**Kick-off: double burette clamp**

School and university laboratories want to hang two burettes from one retort stand, so that a pair of students can titrate side by side. We need a double burette clamp that a student can load alone.

**Burettes**
- Glass tubes of 10 to 18 mm, up to 50 mL, weighing 150 g filled. They must not slip, dry or wet.
- One hand frees the glass with at most 15 N; the other brings it in from the front.
- Left alone, each burette hangs within 2 degrees of the rod's direction.
- Each burette's axis is at least 80 mm from the rod's, so that a flask can be swirled.
- Between the places where the clamp touches the glass, at least 30 mm of scale is free.
- Life: 20,000 openings a side.

**Stand**
- Rods of 10 mm, and of 12 to 12.7 mm.
- Locked by hand with no tool, at 1.5 N m or less. It must then carry 30 N along the rod, since people lean on it while filling.

**Size and surroundings**
- At most 260 x 150 x 45 mm ready for use, for our standard carton, and 80 g with everything needed for both rod sizes.
- 5 to 40 C. Drips of dilute acid and alkali; rinsed in water, wiped with ethanol. Drips must not fall on metal.

**Making it**
- 20,000 a year, at a works cost of 3 euros or less, tools apart.
- Our maker is a plastics moulder. Its toolroom builds moulds with up to six side cores. Assembly is one person at a bench with hand jigs.

## Design

**What the glass and the rod ask for**

A filled burette pulls down with 1.5 N. Wet glass on plastic may have a friction of only 0.12, so the grip has to press several times harder than the burette weighs. The hand may feel 15 N at most, so I have a floor and a ceiling for the same spring. On the rod, the clamp and two full burettes weigh under 4 N; the 30 N of a leaning person is the real load.

The 2 degrees decide how the glass is supported. In one short trough of 20 mm, an error of 1 mm tilts the burette by 2.9 degrees. A trough of 110 mm would be straight enough but would cover the scale. So I use two narrow seats 112 mm apart, where 2 degrees allows an error of 3.9 mm, and press on the tube midway between them. With seats 21 mm long and a jaw 18 mm wide, 36.5 mm of scale stays free on each side of the jaw.

**Pressing outward**

The presser could be a screw. To let in an 18 mm tube and then close on a 10 mm one, it must move about 17 mm, or 11 turns at 1.5 mm pitch. That is no one-handed job, and a student can overtighten it on glass. A sprung plunger does it in one pinch.

I put the plungers in the ends of a beam that crosses the rod, pushing away from it. The fixed seats stand beyond the tubes, on C-shaped arms that curve round behind the glass, so the front is open for loading. The beam then houses the springs. Tubes of 18 and 10 mm lie 96 and 101.5 mm from the rod's axis.

The seats are Vs of 100 degrees, 13.2 mm wide. An 18 mm tube touches 5.8 mm either side of the middle, inside the 6.6 mm available. The jaw is a V of about 103 degrees. Three Vs give six lines of contact, and their wedging makes the total normal force 2.59 times the spring's.

**One spring between 5 and 15 N**

A wet tube carries 1.5 N when the spring gives 1.5 / (2.59 x 0.12) = 4.8 N. The jaw travels 33.5 mm in all, which leaves 20.5 mm between its tips and the seats' lips. To stay between floor and ceiling from a 10 mm tube to fully open, the spring must be soft, therefore long. I run its chamber from the beam's end to 9.4 mm from the rod's axis, close to the hub's bore.

Stainless wire of 0.65 mm, coiled 7.7 mm across with 18 working coils, has a rate of 0.25 N/mm. From 61.5 mm free it is fitted at 50.4 mm. It gives 2.7 N at rest, 6.3 N on a 10 mm tube, 8.9 N on an 18 mm tube and 11 N fully open. The chamber is a blind bore behind the stem's guide, so no drip falls on the wire.

The stem is 4.5 mm thick and slides in a guide cap with 0.3 mm of play. A collar at its inner end, 8.2 mm across, stops it, takes the spring, and runs in the chamber as a second bearing. At rest the two bearings are only about 12 mm apart, middle to middle; they spread as the jaw opens. The stem turns freely, so the user lines up the V by hand. Two ears on the jaw and two fins on each end of the beam give thumb and fingers a span of about 62 mm.

**Holding the rod without metal**

A thumbscrew would take every rod with no loose pieces. It needs 30 / (2 x 0.25) = 60 N at its tip. A metal screw sits in the drips, and a plastic one puts all that on one spot, which creeps. I choose a slit collet in a conical hub, closed by a screwed cap, which grips along about 21 mm of rod. The price is two collets, one for each rod size.

The collet has a half-angle of 14 degrees. A 12 mm rod needs the larger one, with its 12.4 mm bore, to go 1.7 mm down the cone, or 1.2 turns of the M32 x 1.5 cap. A slim taper of about 5 degrees would need 5.1 mm and would jam, since friction of 0.25 alone holds up to 14 degrees. My own cone has nothing to spare there: friction of 0.3 holds up to 16.7 degrees, and the collet would then stay stuck when the cap is slackened. The cap must therefore draw it out as well, and as drawn it only pushes. At 1.5 N m, thread and thrust face together take about 7.6 N mm per newton, so the cap pushes with 1500 / 7.6 = 197 N.

**Polypropylene, and what the moulds allow**

Polypropylene bears the acid, alkali and ethanol; acetal is stiffer but suffers in acid. The same shapes in aluminium would weigh about three times as much, some 180 g, and miss the 80 g. Polypropylene takes no ordinary glue, so every joint is mechanical.

The 3 euros decide the breakdown. Hub, beam and both arms are one moulding, with no joints to pay for or align. Seats, guide caps and plungers each come from one mould and are used four, two and two times.

The body is parted on the axes of hub and beam, stepping back to the rear edges of the end blocks and the arms' front faces. Hub and spring chambers take four side cores. The Vs are undercut in that draw, and would need a slide each, since a spring core draws out between the two on each arm: eight, against the toolroom's six. So the seats are separate, each with a keyed peg that is heat-staked into an eye at the arm's tip. The hub's outside thread is formed in the mould halves. The ends of the beam are tapped M10 x 1 in a jig, where a 13 mm high block leaves 1.5 mm of wall over the thread.

The arms are about 6.4 mm deep at the root and cored from the front by round pockets, which twist less than an open channel. A seat load of 6.7 N, which is half the spring's greatest force and a margin, acts about 12 mm in front of the arm's slimmest part near the tip, roughly 8 x 4 mm. That gives 6.7 x 12 / (8 x 4² / 6) = about 4 MPa, so stiffness matters more here than strength.

Guide caps and hub cap are moulded on unscrewing cores. Collets are a straight draw, with blind pockets from the thick end so that they can flex. The plunger is moulded with a plain stem, because neither jaw nor collar would pass the guide cap. The only pieces from outside the moulder's trade are the spring, coiled and stress relieved, and a rubber ring, still to be drawn, that cushions the jaw's return.

**Order of assembly**

1. Put the four seats in their eyes and stake the pegs.
2. Pass each guide cap and then its rubber ring over the stem, and hot-form the stem's end into the collar.
3. Drop a spring into each chamber, push the plunger in, and screw the guide cap home.
4. Stroke both jaws on a gauge tube.
5. Try both collets and the cap on gauge rods, and pack them loose.

**Check against the memo**

- Tubes of 10 to 18 mm: met; the opening is 20.5 mm.
- Slipping: to be tested. The worst case, a wet 10 mm tube, works out at 2.59 x 6.3 x 0.12 = 2.0 N against 1.5 N. The Vs are bare plastic, so a pull of only 0.5 N on wet glass will move it. They need a lining with more friction when wet, to be chosen by that test.
- Opening force: 11 N on both ears. I estimate 13 N when one ear alone is pushed; to be tested against 15 N.
- Within 2 degrees: to be tested. The arms are springy: I estimate that 1 N sideways at the stopcock swings a burette 1.7 degrees until it is let go.
- 80 mm from the rod: met, 96 mm at the least.
- 30 mm of free scale: met, 36.5 mm.
- 20,000 openings: to be tested. By estimate the spring reaches about 100,000 full strokes, five times the need; the wear of stem and guide is not worked out.
- Rod sizes: 10 mm and 12 to 12.7 mm are covered by the two collets; the drag of a slack collet on 12.7 mm, about 8 N, is to be tested.
- 30 N at 1.5 N m: missed at high friction, otherwise to be tested. I estimate 39 N on a 12 mm rod, the worst size, at a friction of 0.25. At 0.3 the cap loses more than the rod gains and it holds only 21 N, a miss; that rod would then need about 1.7 N m. So the large collet must close more easily, until 1.5 N m is enough even with 0.3 in cap and cone and only 0.25 on the rod; how thin its walls may get for that has to be worked out.
- Size: met, 231 x 133 x 39 mm with the cap on.
- Mass: met, 60 g with both collets.
- Surroundings: met for drips, by polypropylene and shut-in springs. 5 to 40 C isn't shown: polypropylene turns brittle near 0 C and is softer at 40 C, so knocks have to be tested at 5 C, and the grip on rod and glass at 40 C. The chambers are not sealed; whether rinsing wets the springs is to be tested.
- Side cores: met, four at most.
- Bench work: every joint is staked, formed or screwed in hand jigs; not timed.
- 3 euros: not costed. The one-piece body, the repeated pieces and the single resin serve it; the Vs' linings and the rubber rings will add to it.

Two more weak spots come from slimness. Stem and arms should yield under a sideways knock of roughly 9 to 15 N, and a full burette could then drop. Both must be thicker, by an amount to be worked out from knocks measured at the bench; that takes some of the 20 g to spare. And an empty jaw let go from fully open hits its stop with (2.7 + 11) / 2 x 33.5 = 230 N mm, or 0.23 J, which comes near the stem's yield. It should be let down by hand, but students will let it snap, and a broken stem would let the jaw fly. A rubber ring between collar and guide cap must take the blow; its thickness is to be tested over 20,000 releases, and it is one more piece to buy.

Not yet in the model that follows, and each holds up its release:
- the grip on a 12 mm rod, and the collet's release
- the grip on wet glass
- the strength against knocks
- the cushion for the jaw

design.py (build123d, millimetres) builds the pieces and their assembly, and ends with product, the parts list, where each made piece names the folder of its shop programs. Its other words: bodies: what moves as one, the first standing still; joins: how the copies of a body hold; joints: a tree, each at 0 in the pose drawn; after: joints that move first; loose: taken away before the rest moves; lifted: off the floor for this move; flexible: thin and springy; stops: copies that meet at the end of a range; followers: pushed along until they touch; springs: their two ends; order: each copy with the way it comes from, and how far; show: about six seconds of the product at work; stands: false if it is held, hung or bolted down; mounted: what a wall, door or bench holds; set: formed after fitting; comes_out: pulls right out; beside: lies by the product; prop: only held or worked on; pushed: stays until it is moved on; bends: pressed aside as the other moves; carries: the load of its use; yearly: how many are made in a year; spec: the ratings, loads, sizes and flows of such a product; turn: leaves its place by turning.

FILE: design.py
"""Double burette clamp in polypropylene: two sprung V jaws, four V seats, and a collet hub for the stand rod."""
from math import cos, degrees, hypot, pi, radians, sin, tan

from build123d import *


DRAFT, PIN_DRAFT, WALL, LEAD_IN, CORNER, BLEND = 1, 0.5, 2.2, 0.5, 0.3, 0.8
UP = (Align.CENTER, Align.CENTER, Align.MIN)

# Collets, split cones. A bore is narrowest at the base and opens by PIN_DRAFT toward the nose. The hub's cone is steeper
# by just that angle, so it closes the nose further than the base, and the bore lies on the rod from end to end
COLLET_D, COLLET_L, COLLET_ANGLE = 27, 22, 14
LARGE_BORE, LARGE_SLIT = 12.4, 4.5  # for rod 12: it closes on 12 mm, and springs open to slide on 12.5 and 12.7
SMALL_BORE, SMALL_GAP = 10, 100  # slides on the 10 mm rod; the gap is in degrees
POCKETS, LARGE_POCKET, SMALL_POCKET = 2, 16, 19  # blind pockets in the base leave a collet limber, with ribs only beside and opposite the slit
CORE_WALL, CORE_RIM, CORE_RIB = 1, 2, 1.6  # walls round the pockets; the outer one widens to a rim for the cap to press on

# Hub, along y, its mouth toward -y
HUB_D, HUB_THREAD_L, HUB_BLEND = 32, 8, 1.2
HUB_PITCH = 1.5  # M32 x 1.5
MOUTH_Y, MOUTH_D = -25, 27.5
TAIL_Y, TAIL_D = 17, 19
THROAT_D = 14  # clears rods up to 13.5
SPRUE_Y, SPRUE_D, BOSS_D, BOSS_Z, BOSS_DRAFT = 4, 4, 6, -10.6, 5  # a boss underneath, in which the sprue is drilled off
CONE = tan(radians(COLLET_ANGLE + PIN_DRAFT))
THROAT_Y = MOUTH_Y + (MOUTH_D - THROAT_D) / 2 / CONE

# Beam, along x: chamfered next to the hub, a square block beyond
BEAM_W, BEAM_H, BEAM_FLAT, BEAM_SIDE = 13.5, 12, 9.5, 6
BLOCK_W, BLOCK_START, BLOCK_END, BLOCK_LEAN = 14, 48, 66, 0.5
BLOCK_H = 13  # leaves a wall of 1.5 over the guide cap's thread
FIN_X, FIN_T, FIN_W, FIN_H, FIN_DRAFT, FIN_R = 54.5, 3.2, 8, 9.5, 5, 2
BORE_D, BORE_FLOOR = 9.1, 9.4  # the spring's chamber, smooth and shut all round
BLOCK_TOP = BLOCK_H / 2

ARM_OUTER_X, ARM_OUTER_R, ARM_INNER_X, ARM_INNER_R = 99, 60.5, 103.5, 52.5
ARM_CROWN, ARM_EDGE = ((38, 8.5), (70, 12.4), (108, 15.2)), 1.5  # (x, z) along the top
ARM_FOOT, ARM_RISE, ARM_CLEAR = 2.2, 8.2, 10.2  # the underside rises until it clears a seated 20 mm burette
CELLS, CELL_D, CELL_DEPTH, CELL_FIRST, CELL_STEP = 8, 4.5, 3.2, 14, 7.5  # round pockets underneath, degrees apart; they twist less than a channel
ROOT_X, ROOT_Y, ROOT_L, ROOT_W, ROOT_TOP = 45, 7.7, 8, 4, 7.2  # pockets that core the root on either side of the bore
EYE_X, EYE_Y, EYE_D, EYE_TOP, EYE_EDGE = 107.5, 56, 8.5, 15.8, 1
DIMPLE_D, DIMPLE_Z = 5.6, 14.2
ARM_ROOT = ARM_OUTER_X - ARM_OUTER_R
ARM_PLANE = Plane(Pos(ARM_ROOT, 0, ARM_FOOT) * Rot(0, -ARM_RISE, 0))

# V seat, half round, about its peg. A flat on the peg keeps the V toward the hub; the peg's end is heat-staked into the eye's dimple
SEAT_R, SEAT_H, SEAT_LIP = 10.5, 14.5, -5
SEAT_V, SEAT_ANGLE = 6.6, 50  # half the V's width and half its angle: burettes of 9 to 20 mm lie on both flanks
SEAT_APEX = SEAT_LIP + SEAT_V / tan(radians(SEAT_ANGLE))
PEG_D, PEG_FLAT, PEG_PLAY = 4.2, 1.6, 0.1
HEAD_D, HEAD_H = DIMPLE_D - 0.1, 1.1
POCKET_X, POCKET_L, POCKET_WALL = 1.8, 7, 1.4

# Guide cap: a ribbed gland, whose shank screws into the block until its neck lands
GUIDE_D, GUIDE_L, GUIDE_RIBS, GUIDE_RIB_D, NECK_D, NECK_L = 13.5, 7, 12, 1.2, 12.5, 0.5
SHANK_D, SHANK_PITCH, SHANK_L, TAP_L = 10, 1, 4.5, 5.7  # M10 x 1
PLAY, LAND_L, GUIDE_DRAFT = 0.3, 2, 2  # its bore guides the stem on a land at the outer face, and opens inward
SOCKET_D = 7.2  # a 45 degree seat for the stem's collar
GUIDE_X, GUIDE_END = BLOCK_END - SHANK_L, BLOCK_END + NECK_L + GUIDE_L

STEM_D, JAW_X, JAW_TURN = 4.5, 107, 25
JAW_W, JAW_DEPTH, JAW_HALF, JAW_T = 18, 6, 7.5, 2.5
EAR_W, EAR_T, EAR_TIP, EAR_R = 7.5, 2.2, 16, 2
STROKE = JAW_X - GUIDE_END  # until the V's back meets the guide cap; its tips are then 20.5 from the seats' lips

# The stem's end is hot-formed into a collar once the guide cap is on. Its cone is the outer stop, its rim is the
# second bearing, 13 mm behind the cap's face at rest, and its pilot centres the spring
COLLAR_D, COLLAR_L, PILOT_D, PILOT_L = 8.2, 1.2, 6, 1.2
COLLAR_X = GUIDE_X - (COLLAR_D - SOCKET_D) / 2 - COLLAR_L

# Spring, between the bore's floor and the collar: 2.7 N at rest, 6, 7.6 and 9.5 N on burettes of 9, 14 and 20 mm.
# With the jaw open it gives 11 N, at 41% of the wire's strength, and its coils keep the least gap of EN 13906-1
SPRING_WIRE, SPRING_D, SPRING_COILS, SPRING_FREE = 0.65, 7.7, 18, 61.5
SPRING_L = COLLAR_X - BORE_FLOOR
SPRING_RATE = 70000 * SPRING_WIRE**4 / (8 * (SPRING_D - SPRING_WIRE) ** 3 * SPRING_COILS)

# Hub cap. Its thrust ring meets the rim of the collet's base level with the hub's mouth, and can drive it
# THRUST_L down the cone; a 12 mm rod takes about 2 mm of that
CAP_D, CAP_L, CAP_HOLE, CAP_EDGE = 37, 14.5, 14, 1
CAP_RIBS, CAP_RIB_D, CAP_RIB_L, CAP_RIB_H = 12, 3, 12.5, 0.9
CAP_PLATE, THRUST_D, THRUST_WALL, THRUST_L = 2.5, 25, 1.9, 4.5
CAP_RIB_R = CAP_D / 2 + CAP_RIB_H - CAP_RIB_D / 2

ROD_D, ROD_L, ROD_TRAVEL = 12, 90, 70

AXIS_Z = CAP_RIB_R * cos(pi / CAP_RIBS) + CAP_RIB_D / 2
CAP_Y, ROD_Y = -85, 20
LARGE_AT, SMALL_AT = (-64, -85, 0), (51, -102, 0)


def pin(d, length, draft, mode=Mode.ADD):
    """A round boss or hole that stands on the current location and narrows by its draft."""
    return Cone(d / 2, d / 2 - length * tan(radians(draft)), length, align=UP, mode=mode)


def rib(d, length):
    """A grip rib with a rounded end."""
    with BuildPart() as grip:
        pin(d, length, DRAFT)
        fillet(grip.edges().sort_by(Axis.Z)[-1], d / 4)
    return grip.part


def peg(length, play=0):
    """A seat's peg with its flat, or with play the hole that takes it."""
    with BuildPart() as stud:
        with BuildSketch():
            Circle(PEG_D / 2 + play)
            split(bisect_by=Plane.YZ.offset(PEG_FLAT + play), keep=Keep.BOTTOM)
        extrude(amount=length, taper=PIN_DRAFT)
    return stud.part


def underside_coring():
    """What is hollow under one arm: its pockets and the bores of its eyes."""
    centre, radius = (ARM_OUTER_X + ARM_INNER_X) / 2, (ARM_OUTER_R + ARM_INNER_R) / 2
    with BuildPart() as coring:
        with Locations((centre, 0, 0)), PolarLocations(radius, CELLS, 180 + CELL_FIRST, CELLS * CELL_STEP):
            pin(CELL_D, EYE_TOP, DRAFT)
        split(bisect_by=ARM_PLANE.offset(CELL_DEPTH), keep=Keep.BOTTOM)
        with BuildSketch(Plane((ROOT_X, -ROOT_Y, -BLOCK_TOP))):
            RectangleRounded(ROOT_L, ROOT_W, BLEND)
        extrude(amount=BLOCK_TOP + ROOT_TOP, taper=PIN_DRAFT)
        with Locations((EYE_X, -EYE_Y, SEAT_H / 2)):
            add(peg(DIMPLE_Z - SEAT_H / 2, PEG_PLAY))
        mirror(about=Plane.XZ)
    return coring.part


def eye():
    """Drafted both ways from the arm's underside."""
    with BuildPart() as boss:
        with Locations((0, 0, ARM_CLEAR)):
            pin(EYE_D, EYE_TOP - ARM_CLEAR, DRAFT)
        with Locations(-Plane.XY.offset(ARM_CLEAR)):
            pin(EYE_D, ARM_CLEAR - SEAT_H / 2, DRAFT)
        fillet(boss.edges().sort_by(Axis.Z)[-1], EYE_EDGE)
    return boss.part


def arm():
    knee = ARM_ROOT + (ARM_CLEAR - ARM_FOOT) / tan(radians(ARM_RISE))
    with BuildPart() as c_arm:
        with BuildSketch():
            with Locations((ARM_OUTER_X, 0)):
                Circle(ARM_OUTER_R)
            with Locations((ARM_INNER_X, 0)):
                Circle(ARM_INNER_R, mode=Mode.SUBTRACT)
            Rectangle(2 * EYE_X, 3 * ARM_OUTER_R, mode=Mode.INTERSECT)
        extrude(amount=EYE_TOP, taper=DRAFT)
        with BuildSketch(Plane.XZ):
            with BuildLine():
                ThreePointArc(ARM_CROWN)
                Polyline(ARM_CROWN[0], (ARM_ROOT, ARM_FOOT), (knee, ARM_CLEAR), (ARM_CROWN[-1][0], ARM_CLEAR), ARM_CROWN[-1])
            make_face()
        extrude(amount=2 * ARM_OUTER_R, both=True, mode=Mode.INTERSECT)
        fillet(c_arm.faces().filter_by(GeomType.CYLINDER).edges().sort_by(SortBy.LENGTH)[2:], ARM_EDGE)
        with Locations([(EYE_X, y) for y in (EYE_Y, -EYE_Y)]):
            add(eye())
        with Locations([(EYE_X, y, EYE_TOP) for y in (EYE_Y, -EYE_Y)]):
            Hole(DIMPLE_D / 2, EYE_TOP - DIMPLE_Z)
    return c_arm.part


def fin():
    with BuildPart() as finger_rest:
        with BuildSketch(Plane((FIN_X, 0, BLOCK_TOP))):
            Rectangle(FIN_T, FIN_W)
        extrude(amount=FIN_H, taper=FIN_DRAFT)
        fillet(finger_rest.edges().filter_by(Axis.X).group_by(Axis.Z)[-1], FIN_R)
    return finger_rest.part


def half_beam():
    shoulder = BEAM_W / 2 - BEAM_SIDE / 2 * tan(radians(DRAFT))
    with BuildPart() as beam:
        with BuildSketch(Plane.YZ):  # square block
            section = Trapezoid(BLOCK_W, BLOCK_H, 90 - DRAFT, rotation=180)
            fillet(section.vertices().group_by(Axis.Y)[0], BLEND)
        extrude(amount=BLOCK_END)
        with BuildSketch(Plane.XZ):
            Polygon((BLOCK_START + BLOCK_LEAN, -BLOCK_TOP), (BLOCK_END, -BLOCK_TOP), (BLOCK_END, BLOCK_TOP), (BLOCK_START, BLOCK_TOP), align=None)
        extrude(amount=BLOCK_W, both=True, mode=Mode.INTERSECT)
        with BuildSketch(Plane.YZ):  # chamfered length
            Polygon((0, 0), (BEAM_W / 2, 0), (shoulder, BEAM_SIDE / 2), (BEAM_FLAT / 2, BEAM_H / 2), (0, BEAM_H / 2), align=None)
            mirror(about=Plane.XZ)
            mirror(about=Plane.YZ)
        extrude(amount=BLOCK_START + BLOCK_LEAN)
        with Locations(Rot(0, 0, 0), Rot(180, 0, 0)):
            add(fin())
    return beam.part


def hub_bore():
    with BuildPart() as bore:
        with BuildSketch():
            Polygon((0, MOUTH_Y), (MOUTH_D / 2, MOUTH_Y), (THROAT_D / 2, THROAT_Y), (THROAT_D / 2 + LEAD_IN, TAIL_Y), (0, TAIL_Y), align=None)
        revolve(axis=Axis.Y)
    return bore.part


def spring_bore():
    with BuildPart() as bore:
        with Locations(-Plane.YZ.offset(BLOCK_END)):
            pin(BORE_D, BLOCK_END - BORE_FLOOR, PIN_DRAFT)
        fillet(bore.edges().sort_by(Axis.X)[0], CORNER)
    return bore.part


def moulded_body():
    """As it leaves the mould, before it is tapped."""
    thread_end = MOUTH_Y + HUB_THREAD_L
    flare_r = MOUTH_D / 2 + WALL - (HUB_THREAD_L + 1) * CONE
    flare_end = thread_end + 1 + (flare_r - TAIL_D / 2) / CONE
    with BuildPart() as body:
        with BuildSketch():
            Polygon((0, MOUTH_Y), (HUB_D / 2 - LEAD_IN, MOUTH_Y), (HUB_D / 2, MOUTH_Y + LEAD_IN), (HUB_D / 2, thread_end),
                    (flare_r, thread_end + 1), (TAIL_D / 2, flare_end), (TAIL_D / 2, TAIL_Y), (0, TAIL_Y), align=None)
        revolve(axis=Axis.Y)
        fillet(body.edges().sort_by(Axis.Y)[-1], BLEND)
        with Locations((0, SPRUE_Y, BOSS_Z)):
            pin(BOSS_D, WALL, -BOSS_DRAFT)
        with PolarLocations(0, 2):
            add(half_beam())
        fillet(body.edges(Select.NEW).filter_by_position(Axis.X, -HUB_D / 2, HUB_D / 2), HUB_BLEND)
        with PolarLocations(0, 2):
            add(arm())
            add(spring_bore(), mode=Mode.SUBTRACT)
            add(underside_coring(), mode=Mode.SUBTRACT)
        add(hub_bore(), mode=Mode.SUBTRACT)
    return body.part


def make_body():
    with BuildPart() as body:
        add(moulded_body())
        with PolarLocations(BLOCK_END, 2), Locations(Rot(0, -90, 0)):  # tapped for the guide caps
            Cylinder(SHANK_D / 2, TAP_L, align=UP, mode=Mode.SUBTRACT)
        with Locations((0, SPRUE_Y, BOSS_Z)):  # the drill's point
            Cone(SPRUE_D / 2, 0, 0.3 * SPRUE_D, align=UP, mode=Mode.SUBTRACT)
    return body.part


def seat_front(reach):
    """The room in front of a seat, out to reach from its lips, with the V that takes the burette."""
    with BuildPart() as front:
        with BuildSketch(Plane.XZ):
            Polygon((SEAT_LIP, SEAT_V), (SEAT_LIP, -SEAT_V), (SEAT_APEX, 0), align=None)
            with Locations((SEAT_LIP, 0)):
                Rectangle(reach, SEAT_H, align=(Align.MAX, Align.CENTER))
        extrude(amount=SEAT_R + 1, both=True)
    return front.part


def moulded_seat(peg_top):
    with BuildPart() as seat:
        with Locations(-Plane((SEAT_LIP, 0, SEAT_H / 2), x_dir=(-1, 0, 0))):
            pin(2 * SEAT_R, SEAT_H, DRAFT)
        add(seat_front(SEAT_R), mode=Mode.SUBTRACT)
        with BuildSketch(Plane.XY.offset(-SEAT_H / 2)):
            with Locations((SEAT_LIP, 0)):
                Circle(SEAT_R - POCKET_WALL)
            with Locations((POCKET_X, 0)):
                Rectangle(SEAT_R, POCKET_L, align=(Align.MIN, Align.CENTER), mode=Mode.INTERSECT)
        extrude(amount=SEAT_H - WALL, taper=DRAFT, mode=Mode.SUBTRACT)
        with Locations((0, 0, SEAT_H / 2)):
            add(peg(peg_top - SEAT_H / 2))
    return seat.part


def make_seat():
    with BuildPart() as seat:
        add(moulded_seat(DIMPLE_Z))
        with Locations((0, 0, DIMPLE_Z)):  # staked head
            Cylinder(HEAD_D / 2, HEAD_H, align=UP)
    return seat.part


def moulded_plunger(stem):
    """The jaw on a plain stem, as it leaves the mould."""
    ear_root = JAW_HALF - 0.2
    with BuildPart() as plunger:
        with BuildSketch():  # finger ears
            with Locations((JAW_DEPTH + JAW_T / 2, ear_root)):
                Rectangle(EAR_T, EAR_TIP - ear_root, align=(Align.CENTER, Align.MIN))
        extrude(amount=EAR_W / 2, taper=DRAFT)
        fillet(plunger.edges().group_by(Axis.Z)[-1].sort_by(Axis.Y)[-1], EAR_R)
        mirror(about=Plane.XZ)
        with BuildSketch():  # V jaw
            Polygon((0, 0), (JAW_DEPTH, -JAW_HALF), (JAW_DEPTH + JAW_T, -JAW_HALF), (JAW_T, 0), (JAW_DEPTH + JAW_T, JAW_HALF), (JAW_DEPTH, JAW_HALF), align=None)
        extrude(amount=JAW_W / 2, taper=DRAFT)
        mirror(about=Plane.XY)
        with BuildSketch(Plane.YZ.offset(-stem)):
            Circle(STEM_D / 2)
        extrude(amount=stem + JAW_T - 0.2)
    return plunger.part


def make_plunger():
    cone = (COLLAR_D - STEM_D) / 2
    with BuildPart() as plunger:
        with BuildSketch(Plane((COLLAR_X - JAW_X, 0, 0))) as collar:
            Polygon((-PILOT_L, 0), (COLLAR_L + cone, 0), (COLLAR_L + cone, STEM_D / 2), (COLLAR_L, COLLAR_D / 2), (0, COLLAR_D / 2),
                    (0, PILOT_D / 2), (-PILOT_L, PILOT_D / 2 - CORNER), align=None)
            fillet(collar.vertices().group_by(Axis.Y)[-1], CORNER)
        revolve(axis=Axis.X)
        add(moulded_plunger(JAW_X - COLLAR_X))
    return plunger.part


def make_guide_cap():
    with BuildPart() as cap:
        pin(GUIDE_D, GUIDE_L, DRAFT)
        fillet(cap.edges().sort_by(Axis.Z)[-1], BLEND)
        with PolarLocations(GUIDE_D / 2, GUIDE_RIBS):
            add(rib(GUIDE_RIB_D, GUIDE_L - 1))
        with Locations((0, 0, -NECK_L)):
            Cylinder(NECK_D / 2, NECK_L, align=UP)
        with Locations((0, 0, -NECK_L - SHANK_L)):
            Cylinder(SHANK_D / 2, SHANK_L, align=UP)
            chamfer(cap.edges().sort_by(Axis.Z)[0], LEAD_IN)
            pin(SOCKET_D, STEM_D / 2, 45, Mode.SUBTRACT)
        Hole((STEM_D + PLAY) / 2)
        with Locations(-Plane.XY.offset(GUIDE_L - LAND_L)):
            pin(STEM_D + PLAY, GUIDE_END - GUIDE_X, -GUIDE_DRAFT, Mode.SUBTRACT)
    return cap.part


def make_spring():
    with BuildPart() as spring:
        with BuildSketch():
            Circle(SPRING_D / 2)
            Circle(SPRING_D / 2 - SPRING_WIRE, mode=Mode.SUBTRACT)
        extrude(amount=SPRING_L)
    return spring.part


def make_hub_cap():
    ceiling = CAP_L - CAP_PLATE
    with BuildPart() as cap:
        pin(CAP_D, CAP_L, DRAFT)
        fillet(cap.edges().sort_by(Axis.Z)[-1], CAP_EDGE)
        with PolarLocations(CAP_RIB_R, CAP_RIBS, 180 / CAP_RIBS):
            add(rib(CAP_RIB_D, CAP_RIB_L))
        Cylinder(HUB_D / 2, ceiling, align=UP, mode=Mode.SUBTRACT)
        chamfer(cap.edges().group_by(Axis.Z)[0].sort_by(SortBy.LENGTH)[-1], LEAD_IN)
        with Locations(-Plane.XY.offset(ceiling)):
            pin(THRUST_D, THRUST_L, DRAFT)
            pin(THRUST_D - 2 * THRUST_WALL, THRUST_L, -DRAFT, Mode.SUBTRACT)
        fillet(cap.edges().filter_by_position(Axis.Z, ceiling - 0.01, ceiling + 0.01), BLEND)
        Hole(CAP_HOLE / 2)
        chamfer(cap.edges(Select.LAST).filter_by(GeomType.CIRCLE), LEAD_IN)
    return cap.part


def cored_cone(bore, gap, depth):
    """A collet before it is slit. Pockets run up from its base, between bore and cone, except over gap degrees about +x."""
    inner, lean, slope = bore / 2 + CORE_WALL, tan(radians(DRAFT)), tan(radians(COLLET_ANGLE))
    web = degrees(CORE_RIB / inner)
    pitch = (360 - gap - web) / POCKETS
    with BuildPart() as pocket:
        for z, wall in ((0, CORE_RIM), (depth, CORE_WALL)):
            arc = pitch - web - degrees(2 * z * lean / inner)
            with BuildSketch(Plane.XY.offset(z)):
                with BuildLine():
                    walls = [CenterArc((0, 0), r, -arc / 2, arc) for r in (inner + z * lean, COLLET_D / 2 - z * slope - wall)]
                    for end in (0, 1):
                        Line(walls[0] @ end, walls[1] @ end)
                make_face()
        loft(ruled=True)
    with BuildPart() as cone:
        pin(COLLET_D, COLLET_L, COLLET_ANGLE)
        pin(bore, COLLET_L, -PIN_DRAFT, Mode.SUBTRACT)
        chamfer(cone.edges(Select.LAST).filter_by(GeomType.CIRCLE), LEAD_IN)
        with PolarLocations(0, POCKETS, (gap + web + pitch) / 2, pitch * POCKETS):
            add(pocket.part, mode=Mode.SUBTRACT)
    return cone.part


def make_large_collet():
    with BuildPart() as collet:
        add(cored_cone(LARGE_BORE, degrees(2 * LARGE_SLIT / LARGE_BORE), LARGE_POCKET))
        with BuildSketch(-Plane.XY.offset(COLLET_L)):
            Rectangle(COLLET_D, LARGE_SLIT, align=(Align.MIN, Align.CENTER))
        extrude(amount=COLLET_L, taper=DRAFT, mode=Mode.SUBTRACT)
    return collet.part


def make_small_collet():
    half = COLLET_D * tan(radians(SMALL_GAP / 2))
    with BuildPart() as collet:
        add(cored_cone(SMALL_BORE, SMALL_GAP, SMALL_POCKET))
        with BuildSketch(-Plane.XY.offset(COLLET_L)):
            Polygon((0, 0), (COLLET_D, -half), (COLLET_D, half), align=None)
        extrude(amount=COLLET_L, taper=DRAFT, mode=Mode.SUBTRACT)
    return collet.part


def make_stand_rod():
    with BuildPart() as rod:
        Cylinder(ROD_D / 2, ROD_L, align=UP)
        chamfer(rod.edges().sort_by(Axis.Z)[0], LEAD_IN)
    return rod.part


if __name__ == "__main__":
    sides = [Pos(0, 0, AXIS_Z) * Rot(0, 0, turn) for turn in (0, 180)]
    along_x = Rot(0, 90, 0)
    seat, plunger, guide_cap, spring = make_seat(), make_plunger(), make_guide_cap(), make_spring()
    assembly = Compound(children=[
        Pos(0, 0, AXIS_Z) * make_body(),  # Body-1
        *[side * Pos(EYE_X, y, 0) * seat for side in sides for y in (EYE_Y, -EYE_Y)],  # V seat
        *[side * Pos(BORE_FLOOR, 0, 0) * along_x * spring for side in sides],  # Spring
        *[side * Pos(BLOCK_END + NECK_L, 0, 0) * along_x * guide_cap for side in sides],  # Guide cap
        *[side * Pos(JAW_X, 0, 0) * Rot(90 + turn, 0, 0) * plunger for side, turn in zip(sides, (-JAW_TURN, JAW_TURN))],  # Plunger
        Pos(0, CAP_Y, AXIS_Z) * Rot(90, 0, 0) * make_hub_cap(),  # Hub cap-1
        Pos(LARGE_AT) * Rot(0, 0, -55) * make_large_collet(),  # Large collet-1
        Pos(SMALL_AT) * Rot(0, 0, 168) * make_small_collet(),  # Small collet-1
        Pos(0, ROD_Y, ROD_D / 2) * Rot(-90, 0, 0) * make_stand_rod(),  # Stand rod-1
    ])


def moulded(folder, *threads):
    return {"folder": folder, "material": "PP", "finish": "white plastic", "threads": list(threads)}


def thread(male, d, pitch, start, end):
    return {"male": male, "d": d, "pitch": pitch, "from": start, "to": end}


def jaw_act(act, n, side, s, start, end):
    rate = SPRING_RATE if end > start else -SPRING_RATE
    curve = [[travel, round(rate * (SPRING_FREE - SPRING_L + travel), 1)] for travel in (start, end)]
    return {"act": act, "joint": f"{side} jaw.slide", "from": start, "to": end, "grip": f"Plunger-{n}", "at": [s * (JAW_X + JAW_T), 0, AXIS_Z],
            "hold": "Body-1", "by": [f"Spring-{n}", [f"Plunger-{n}", f"Guide cap-{n}"]], "curve": curve, "source": "worked"}


def cap_act(act, curve, *pairs):
    """Turning the hub cap: degrees against N mm. Its thread and its thrust ring rub, and the pairs that it wedges."""
    return {"act": act, "joint": "hub cap", "from": curve[0][0], "to": curve[-1][0], "grip": "Hub cap-1", "hold": "Body-1",
            "at": [CAP_D / 2, CAP_Y - CAP_L / 2, AXIS_Z],
            "by": [["Hub cap-1", "Body-1"], ["Hub cap-1", "Large collet-1"], *pairs], "curve": curve, "source": "worked"}


def collet_swing():
    way = Vector(0, MOUTH_Y - COLLET_IN, AXIS_Z) - Vector(LARGE_AT)
    about = way.cross(Vector(0, 1, -1)).normalized()
    angle = about.cross(Vector(0, 0, 1)).get_angle(about.cross(Vector(0, 1, 0)))
    return list(Vector(LARGE_AT) + (way + about.cross(way) / tan(radians(angle / 2))) / 2), list(about), angle


JAWS = [(1, "right", 1), (2, "left", -1)]
LOOSE = ["Hub cap-1", "Large collet-1", "Small collet-1", "Stand rod-1"]
IN_CONE, ON_ROD = ["Large collet-1", "Body-1"], ["Large collet-1", "Stand rod-1"]
ON_BURETTE = round(JAW_X + JAW_T - EYE_X - SEAT_APEX  # the jaw's travel on a 50 mL burette, 14 mm across
                   + 14 / 2 * (1 / sin(radians(SEAT_ANGLE)) + hypot(JAW_DEPTH, JAW_HALF) / JAW_HALF))
COLLET_IN = 20  # the collet's travel from where its nose is in the hub's mouth until its base is level with it
COLLET_DRIVE = (MOUTH_D - COLLET_D + LARGE_BORE - ROD_D) / 2 / CONE  # and on down the cone
SWING_AT, SWING_ABOUT, SWING = collet_swing()
IN_LINE = {"collet.turn": SWING, "rod.turn": 180}
CAP_START = 360 * (MOUTH_Y - CAP_Y) / HUB_PITCH
CAP_ON = CAP_START + 360 * (CAP_L - CAP_PLATE - THRUST_L) / HUB_PITCH  # until the collet is shut in, still slack
CAP_TIGHT = CAP_ON + round(360 * COLLET_DRIVE / HUB_PITCH)  # until the whole bore lies on the rod
CAP_GRIP = CAP_TIGHT - 110  # where the bore first meets it

product = {
    "name": "Double burette clamp",
    "yearly": 20000,
    "pieces": {
        "Body": moulded("body", thread(True, HUB_D, HUB_PITCH, [0, MOUTH_Y, 0], [0, MOUTH_Y + HUB_THREAD_L, 0]),
                        *[thread(False, SHANK_D, SHANK_PITCH, [s * BLOCK_END, 0, 0], [s * (BLOCK_END - TAP_L), 0, 0]) for s in (1, -1)]),
        "V seat": {**moulded("v_seat"), "set": True},
        "Plunger": {**moulded("plunger"), "set": True},
        "Guide cap": moulded("guide_cap", thread(True, SHANK_D, SHANK_PITCH, [0, 0, -NECK_L - SHANK_L], [0, 0, -NECK_L])),
        "Hub cap": moulded("hub_cap", thread(False, HUB_D, HUB_PITCH, [0, 0, 0], [0, 0, CAP_L - CAP_PLATE])),
        "Large collet": {**moulded("large_collet"), "flexible": True},
        "Small collet": moulded("small_collet"),
        "Spring": {"folder": "spring", "material": "stainless steel 304", "finish": "stainless steel"},
        "Stand rod": {"bought": "stand rod 12 mm, free end", "material": "stainless steel 304", "finish": "stainless steel", "prop": True},
    },
    "bodies": {"frame": ["Body-1"], **{f"{side} plunger": [f"Plunger-{n}"] for n, side, s in JAWS},
               "collet": ["Large collet-1"], "cap": ["Hub cap-1"], "rod": ["Stand rod-1"]},
    "joins": [[f"V seat-{n}", "Body-1", "stake"] for n in range(1, 5)],
    "joints": [{"name": f"{side} jaw", "type": "turn-slide", "on": "frame", "moves": f"{side} plunger", "at": [s * GUIDE_END, 0, AXIS_Z],
                "axis": [-s, 0, 0], "range": {"slide": [0, STROKE], "turn": [-180, 180]}} for n, side, s in JAWS]  # a stem turns without end
    + [
        {"name": "collet", "type": "turn-slide", "on": "frame", "moves": "collet", "at": SWING_AT, "about": SWING_ABOUT, "axis": [0, 1, 0],
         "range": {"turn": [0, SWING], "slide": [0, COLLET_IN + round(COLLET_DRIVE)]}, "loose": True},
        {"name": "rod", "type": "turn-slide", "on": "frame", "moves": "rod", "at": [0, ROD_Y, (ROD_D / 2 + AXIS_Z) / 2], "axis": [0, -1, 0],
         "range": {"turn": [0, IN_LINE["rod.turn"]], "slide": [0, ROD_TRAVEL]}, "after": IN_LINE, "loose": True},
        {"name": "hub cap", "type": "screw", "on": "frame", "moves": "cap", "at": [0, MOUTH_Y, AXIS_Z], "axis": [0, 1, 0], "pitch": HUB_PITCH,
         "range": [0, CAP_TIGHT], "after": {**IN_LINE, "rod.slide": ROD_TRAVEL}, "comes_out": True, "lifted": True},
    ],
    "followers": [{"joint": "collet.slide", "between": ["Large collet-1", "Hub cap-1"], "pushed": True}],
    "bends": [IN_CONE],  # the cone closes the slit collet on the rod
    "stops": [{"joint": f"{side} jaw.slide", "at": at, "between": [f"Plunger-{n}", f"Guide cap-{n}"]} for n, side, s in JAWS for at in (0, STROKE)],
    "springs": [{"copy": f"Spring-{n}", "from": ["frame", [s * BORE_FLOOR, 0, AXIS_Z]], "to": [f"{side} plunger", [s * COLLAR_X, 0, AXIS_Z]]}
                for n, side, s in JAWS],
    "order": [
        {"put": ["Body-1"]},
        {"put": [f"V seat-{n}" for n in range(1, 5)], "from": [0, 0, -1], "travel": 15},
        *[step for n, side, s in JAWS for step in (
            {"group": side, "steps": [{"put": [f"Guide cap-{n}"]}, {"put": [f"Plunger-{n}"], "from": [s, 0, 0], "travel": 25}]},
            {"put": [f"Spring-{n}"], "from": [s, 0, 0], "travel": 65},
            {"put": [f"@{side}"], "from": [s, 0, 0], "travel": 30})],
        {"put": LOOSE, "from": [0, 0, 1], "travel": 40},
    ],
    "show": [
        *[{"move": move, "seconds": 0.6} for move in (IN_LINE, {"rod.slide": ROD_TRAVEL}, {"hub cap": CAP_ON}, {"hub cap": CAP_TIGHT})],
        {"move": {f"{side} jaw.turn": -s * JAW_TURN for n, side, s in JAWS}, "seconds": 0.8},
        *[{"move": {f"{side} jaw.slide": travel}, "seconds": 1} for n, side, s in JAWS for travel in (STROKE, ON_BURETTE)],
        {"move": {f"{side} jaw.slide": 0 for n, side, s in JAWS}, "seconds": 1.2},
    ],
    "carries": [{"on": [f"V seat-{n}", f"V seat-{n + 1}"], "newtons": 3, "way": [0, 1, 0]} for n in (1, 3)],  # a full burette and a light pull, along the rod
    "beside": ["Small collet-1"],  # it takes the large collet's place on a 10 mm rod
    "stands": False,
    "mounted": ["Body-1"],  # in use the stand rod holds it, through collet and cap
    "spec": {
        "size": [230, None, None],
        "grams": 60,
        "mates": [["Large collet-1", "rod 12"]],  # the small collet's 10 mm rod has no standard name
        "wetted": [],  # the sample stays in the glass
        "meets": ["water", "ethanol", "dilute acid", "dilute alkali"],  # drips, on polypropylene only: the springs are shut in
        "range_c": [5, 40],
        "loads": [{"on": f"V seat-{n}", "newtons": 6.7, "way": [1 if n < 3 else -1, 0, 0]} for n in range(1, 5)]  # half the spring's greatest force, and a margin
        + [{"joint": f"{side} jaw.slide", "newtons": 40} for n, side, s in JAWS],  # fingers, against the inner stop
        "acts": [
            {"act": "slide clamp down the rod", "joint": "rod.slide", "from": 0, "to": ROD_TRAVEL, "grip": "Stand rod-1", "at": [0, ROD_Y + ROD_L - ROD_D / 2, ROD_D / 2],
             "hold": "Body-1", "by": [ON_ROD], "curve": [[0, 0.2], [ROD_TRAVEL, 0.2]], "source": "worked"},
            cap_act("screw hub cap on over the collet", [[CAP_START, 20], [CAP_ON, 30]]),
            cap_act("lock hub cap", [[CAP_ON, 30], [CAP_GRIP, 550], [CAP_TIGHT, 1500]], IN_CONE, ON_ROD),
            {"act": "line up jaw", "joint": "right jaw.turn", "from": 0, "to": -JAW_TURN, "grip": "Plunger-1", "at": [JAW_X + JAW_DEPTH, 0, AXIS_Z], "hold": "Body-1",
             "by": ["Spring-1", ["Plunger-1", "Guide cap-1"]], "curve": [[0, 5], [-JAW_TURN, 5]], "source": "worked"},
            jaw_act("open jaw", *JAWS[0], 0, STROKE),
            jaw_act("close jaw on burette", *JAWS[0], STROKE, ON_BURETTE),
            jaw_act("ease jaw to slide burette to height", *JAWS[0], ON_BURETTE, ON_BURETTE + 2),
            jaw_act("open jaw to free burette", *JAWS[0], ON_BURETTE, STROKE),
            cap_act("slacken hub cap", [[CAP_TIGHT, 900], [CAP_GRIP, 300], [CAP_ON, 20]], IN_CONE, ON_ROD),
        ],
    },
}
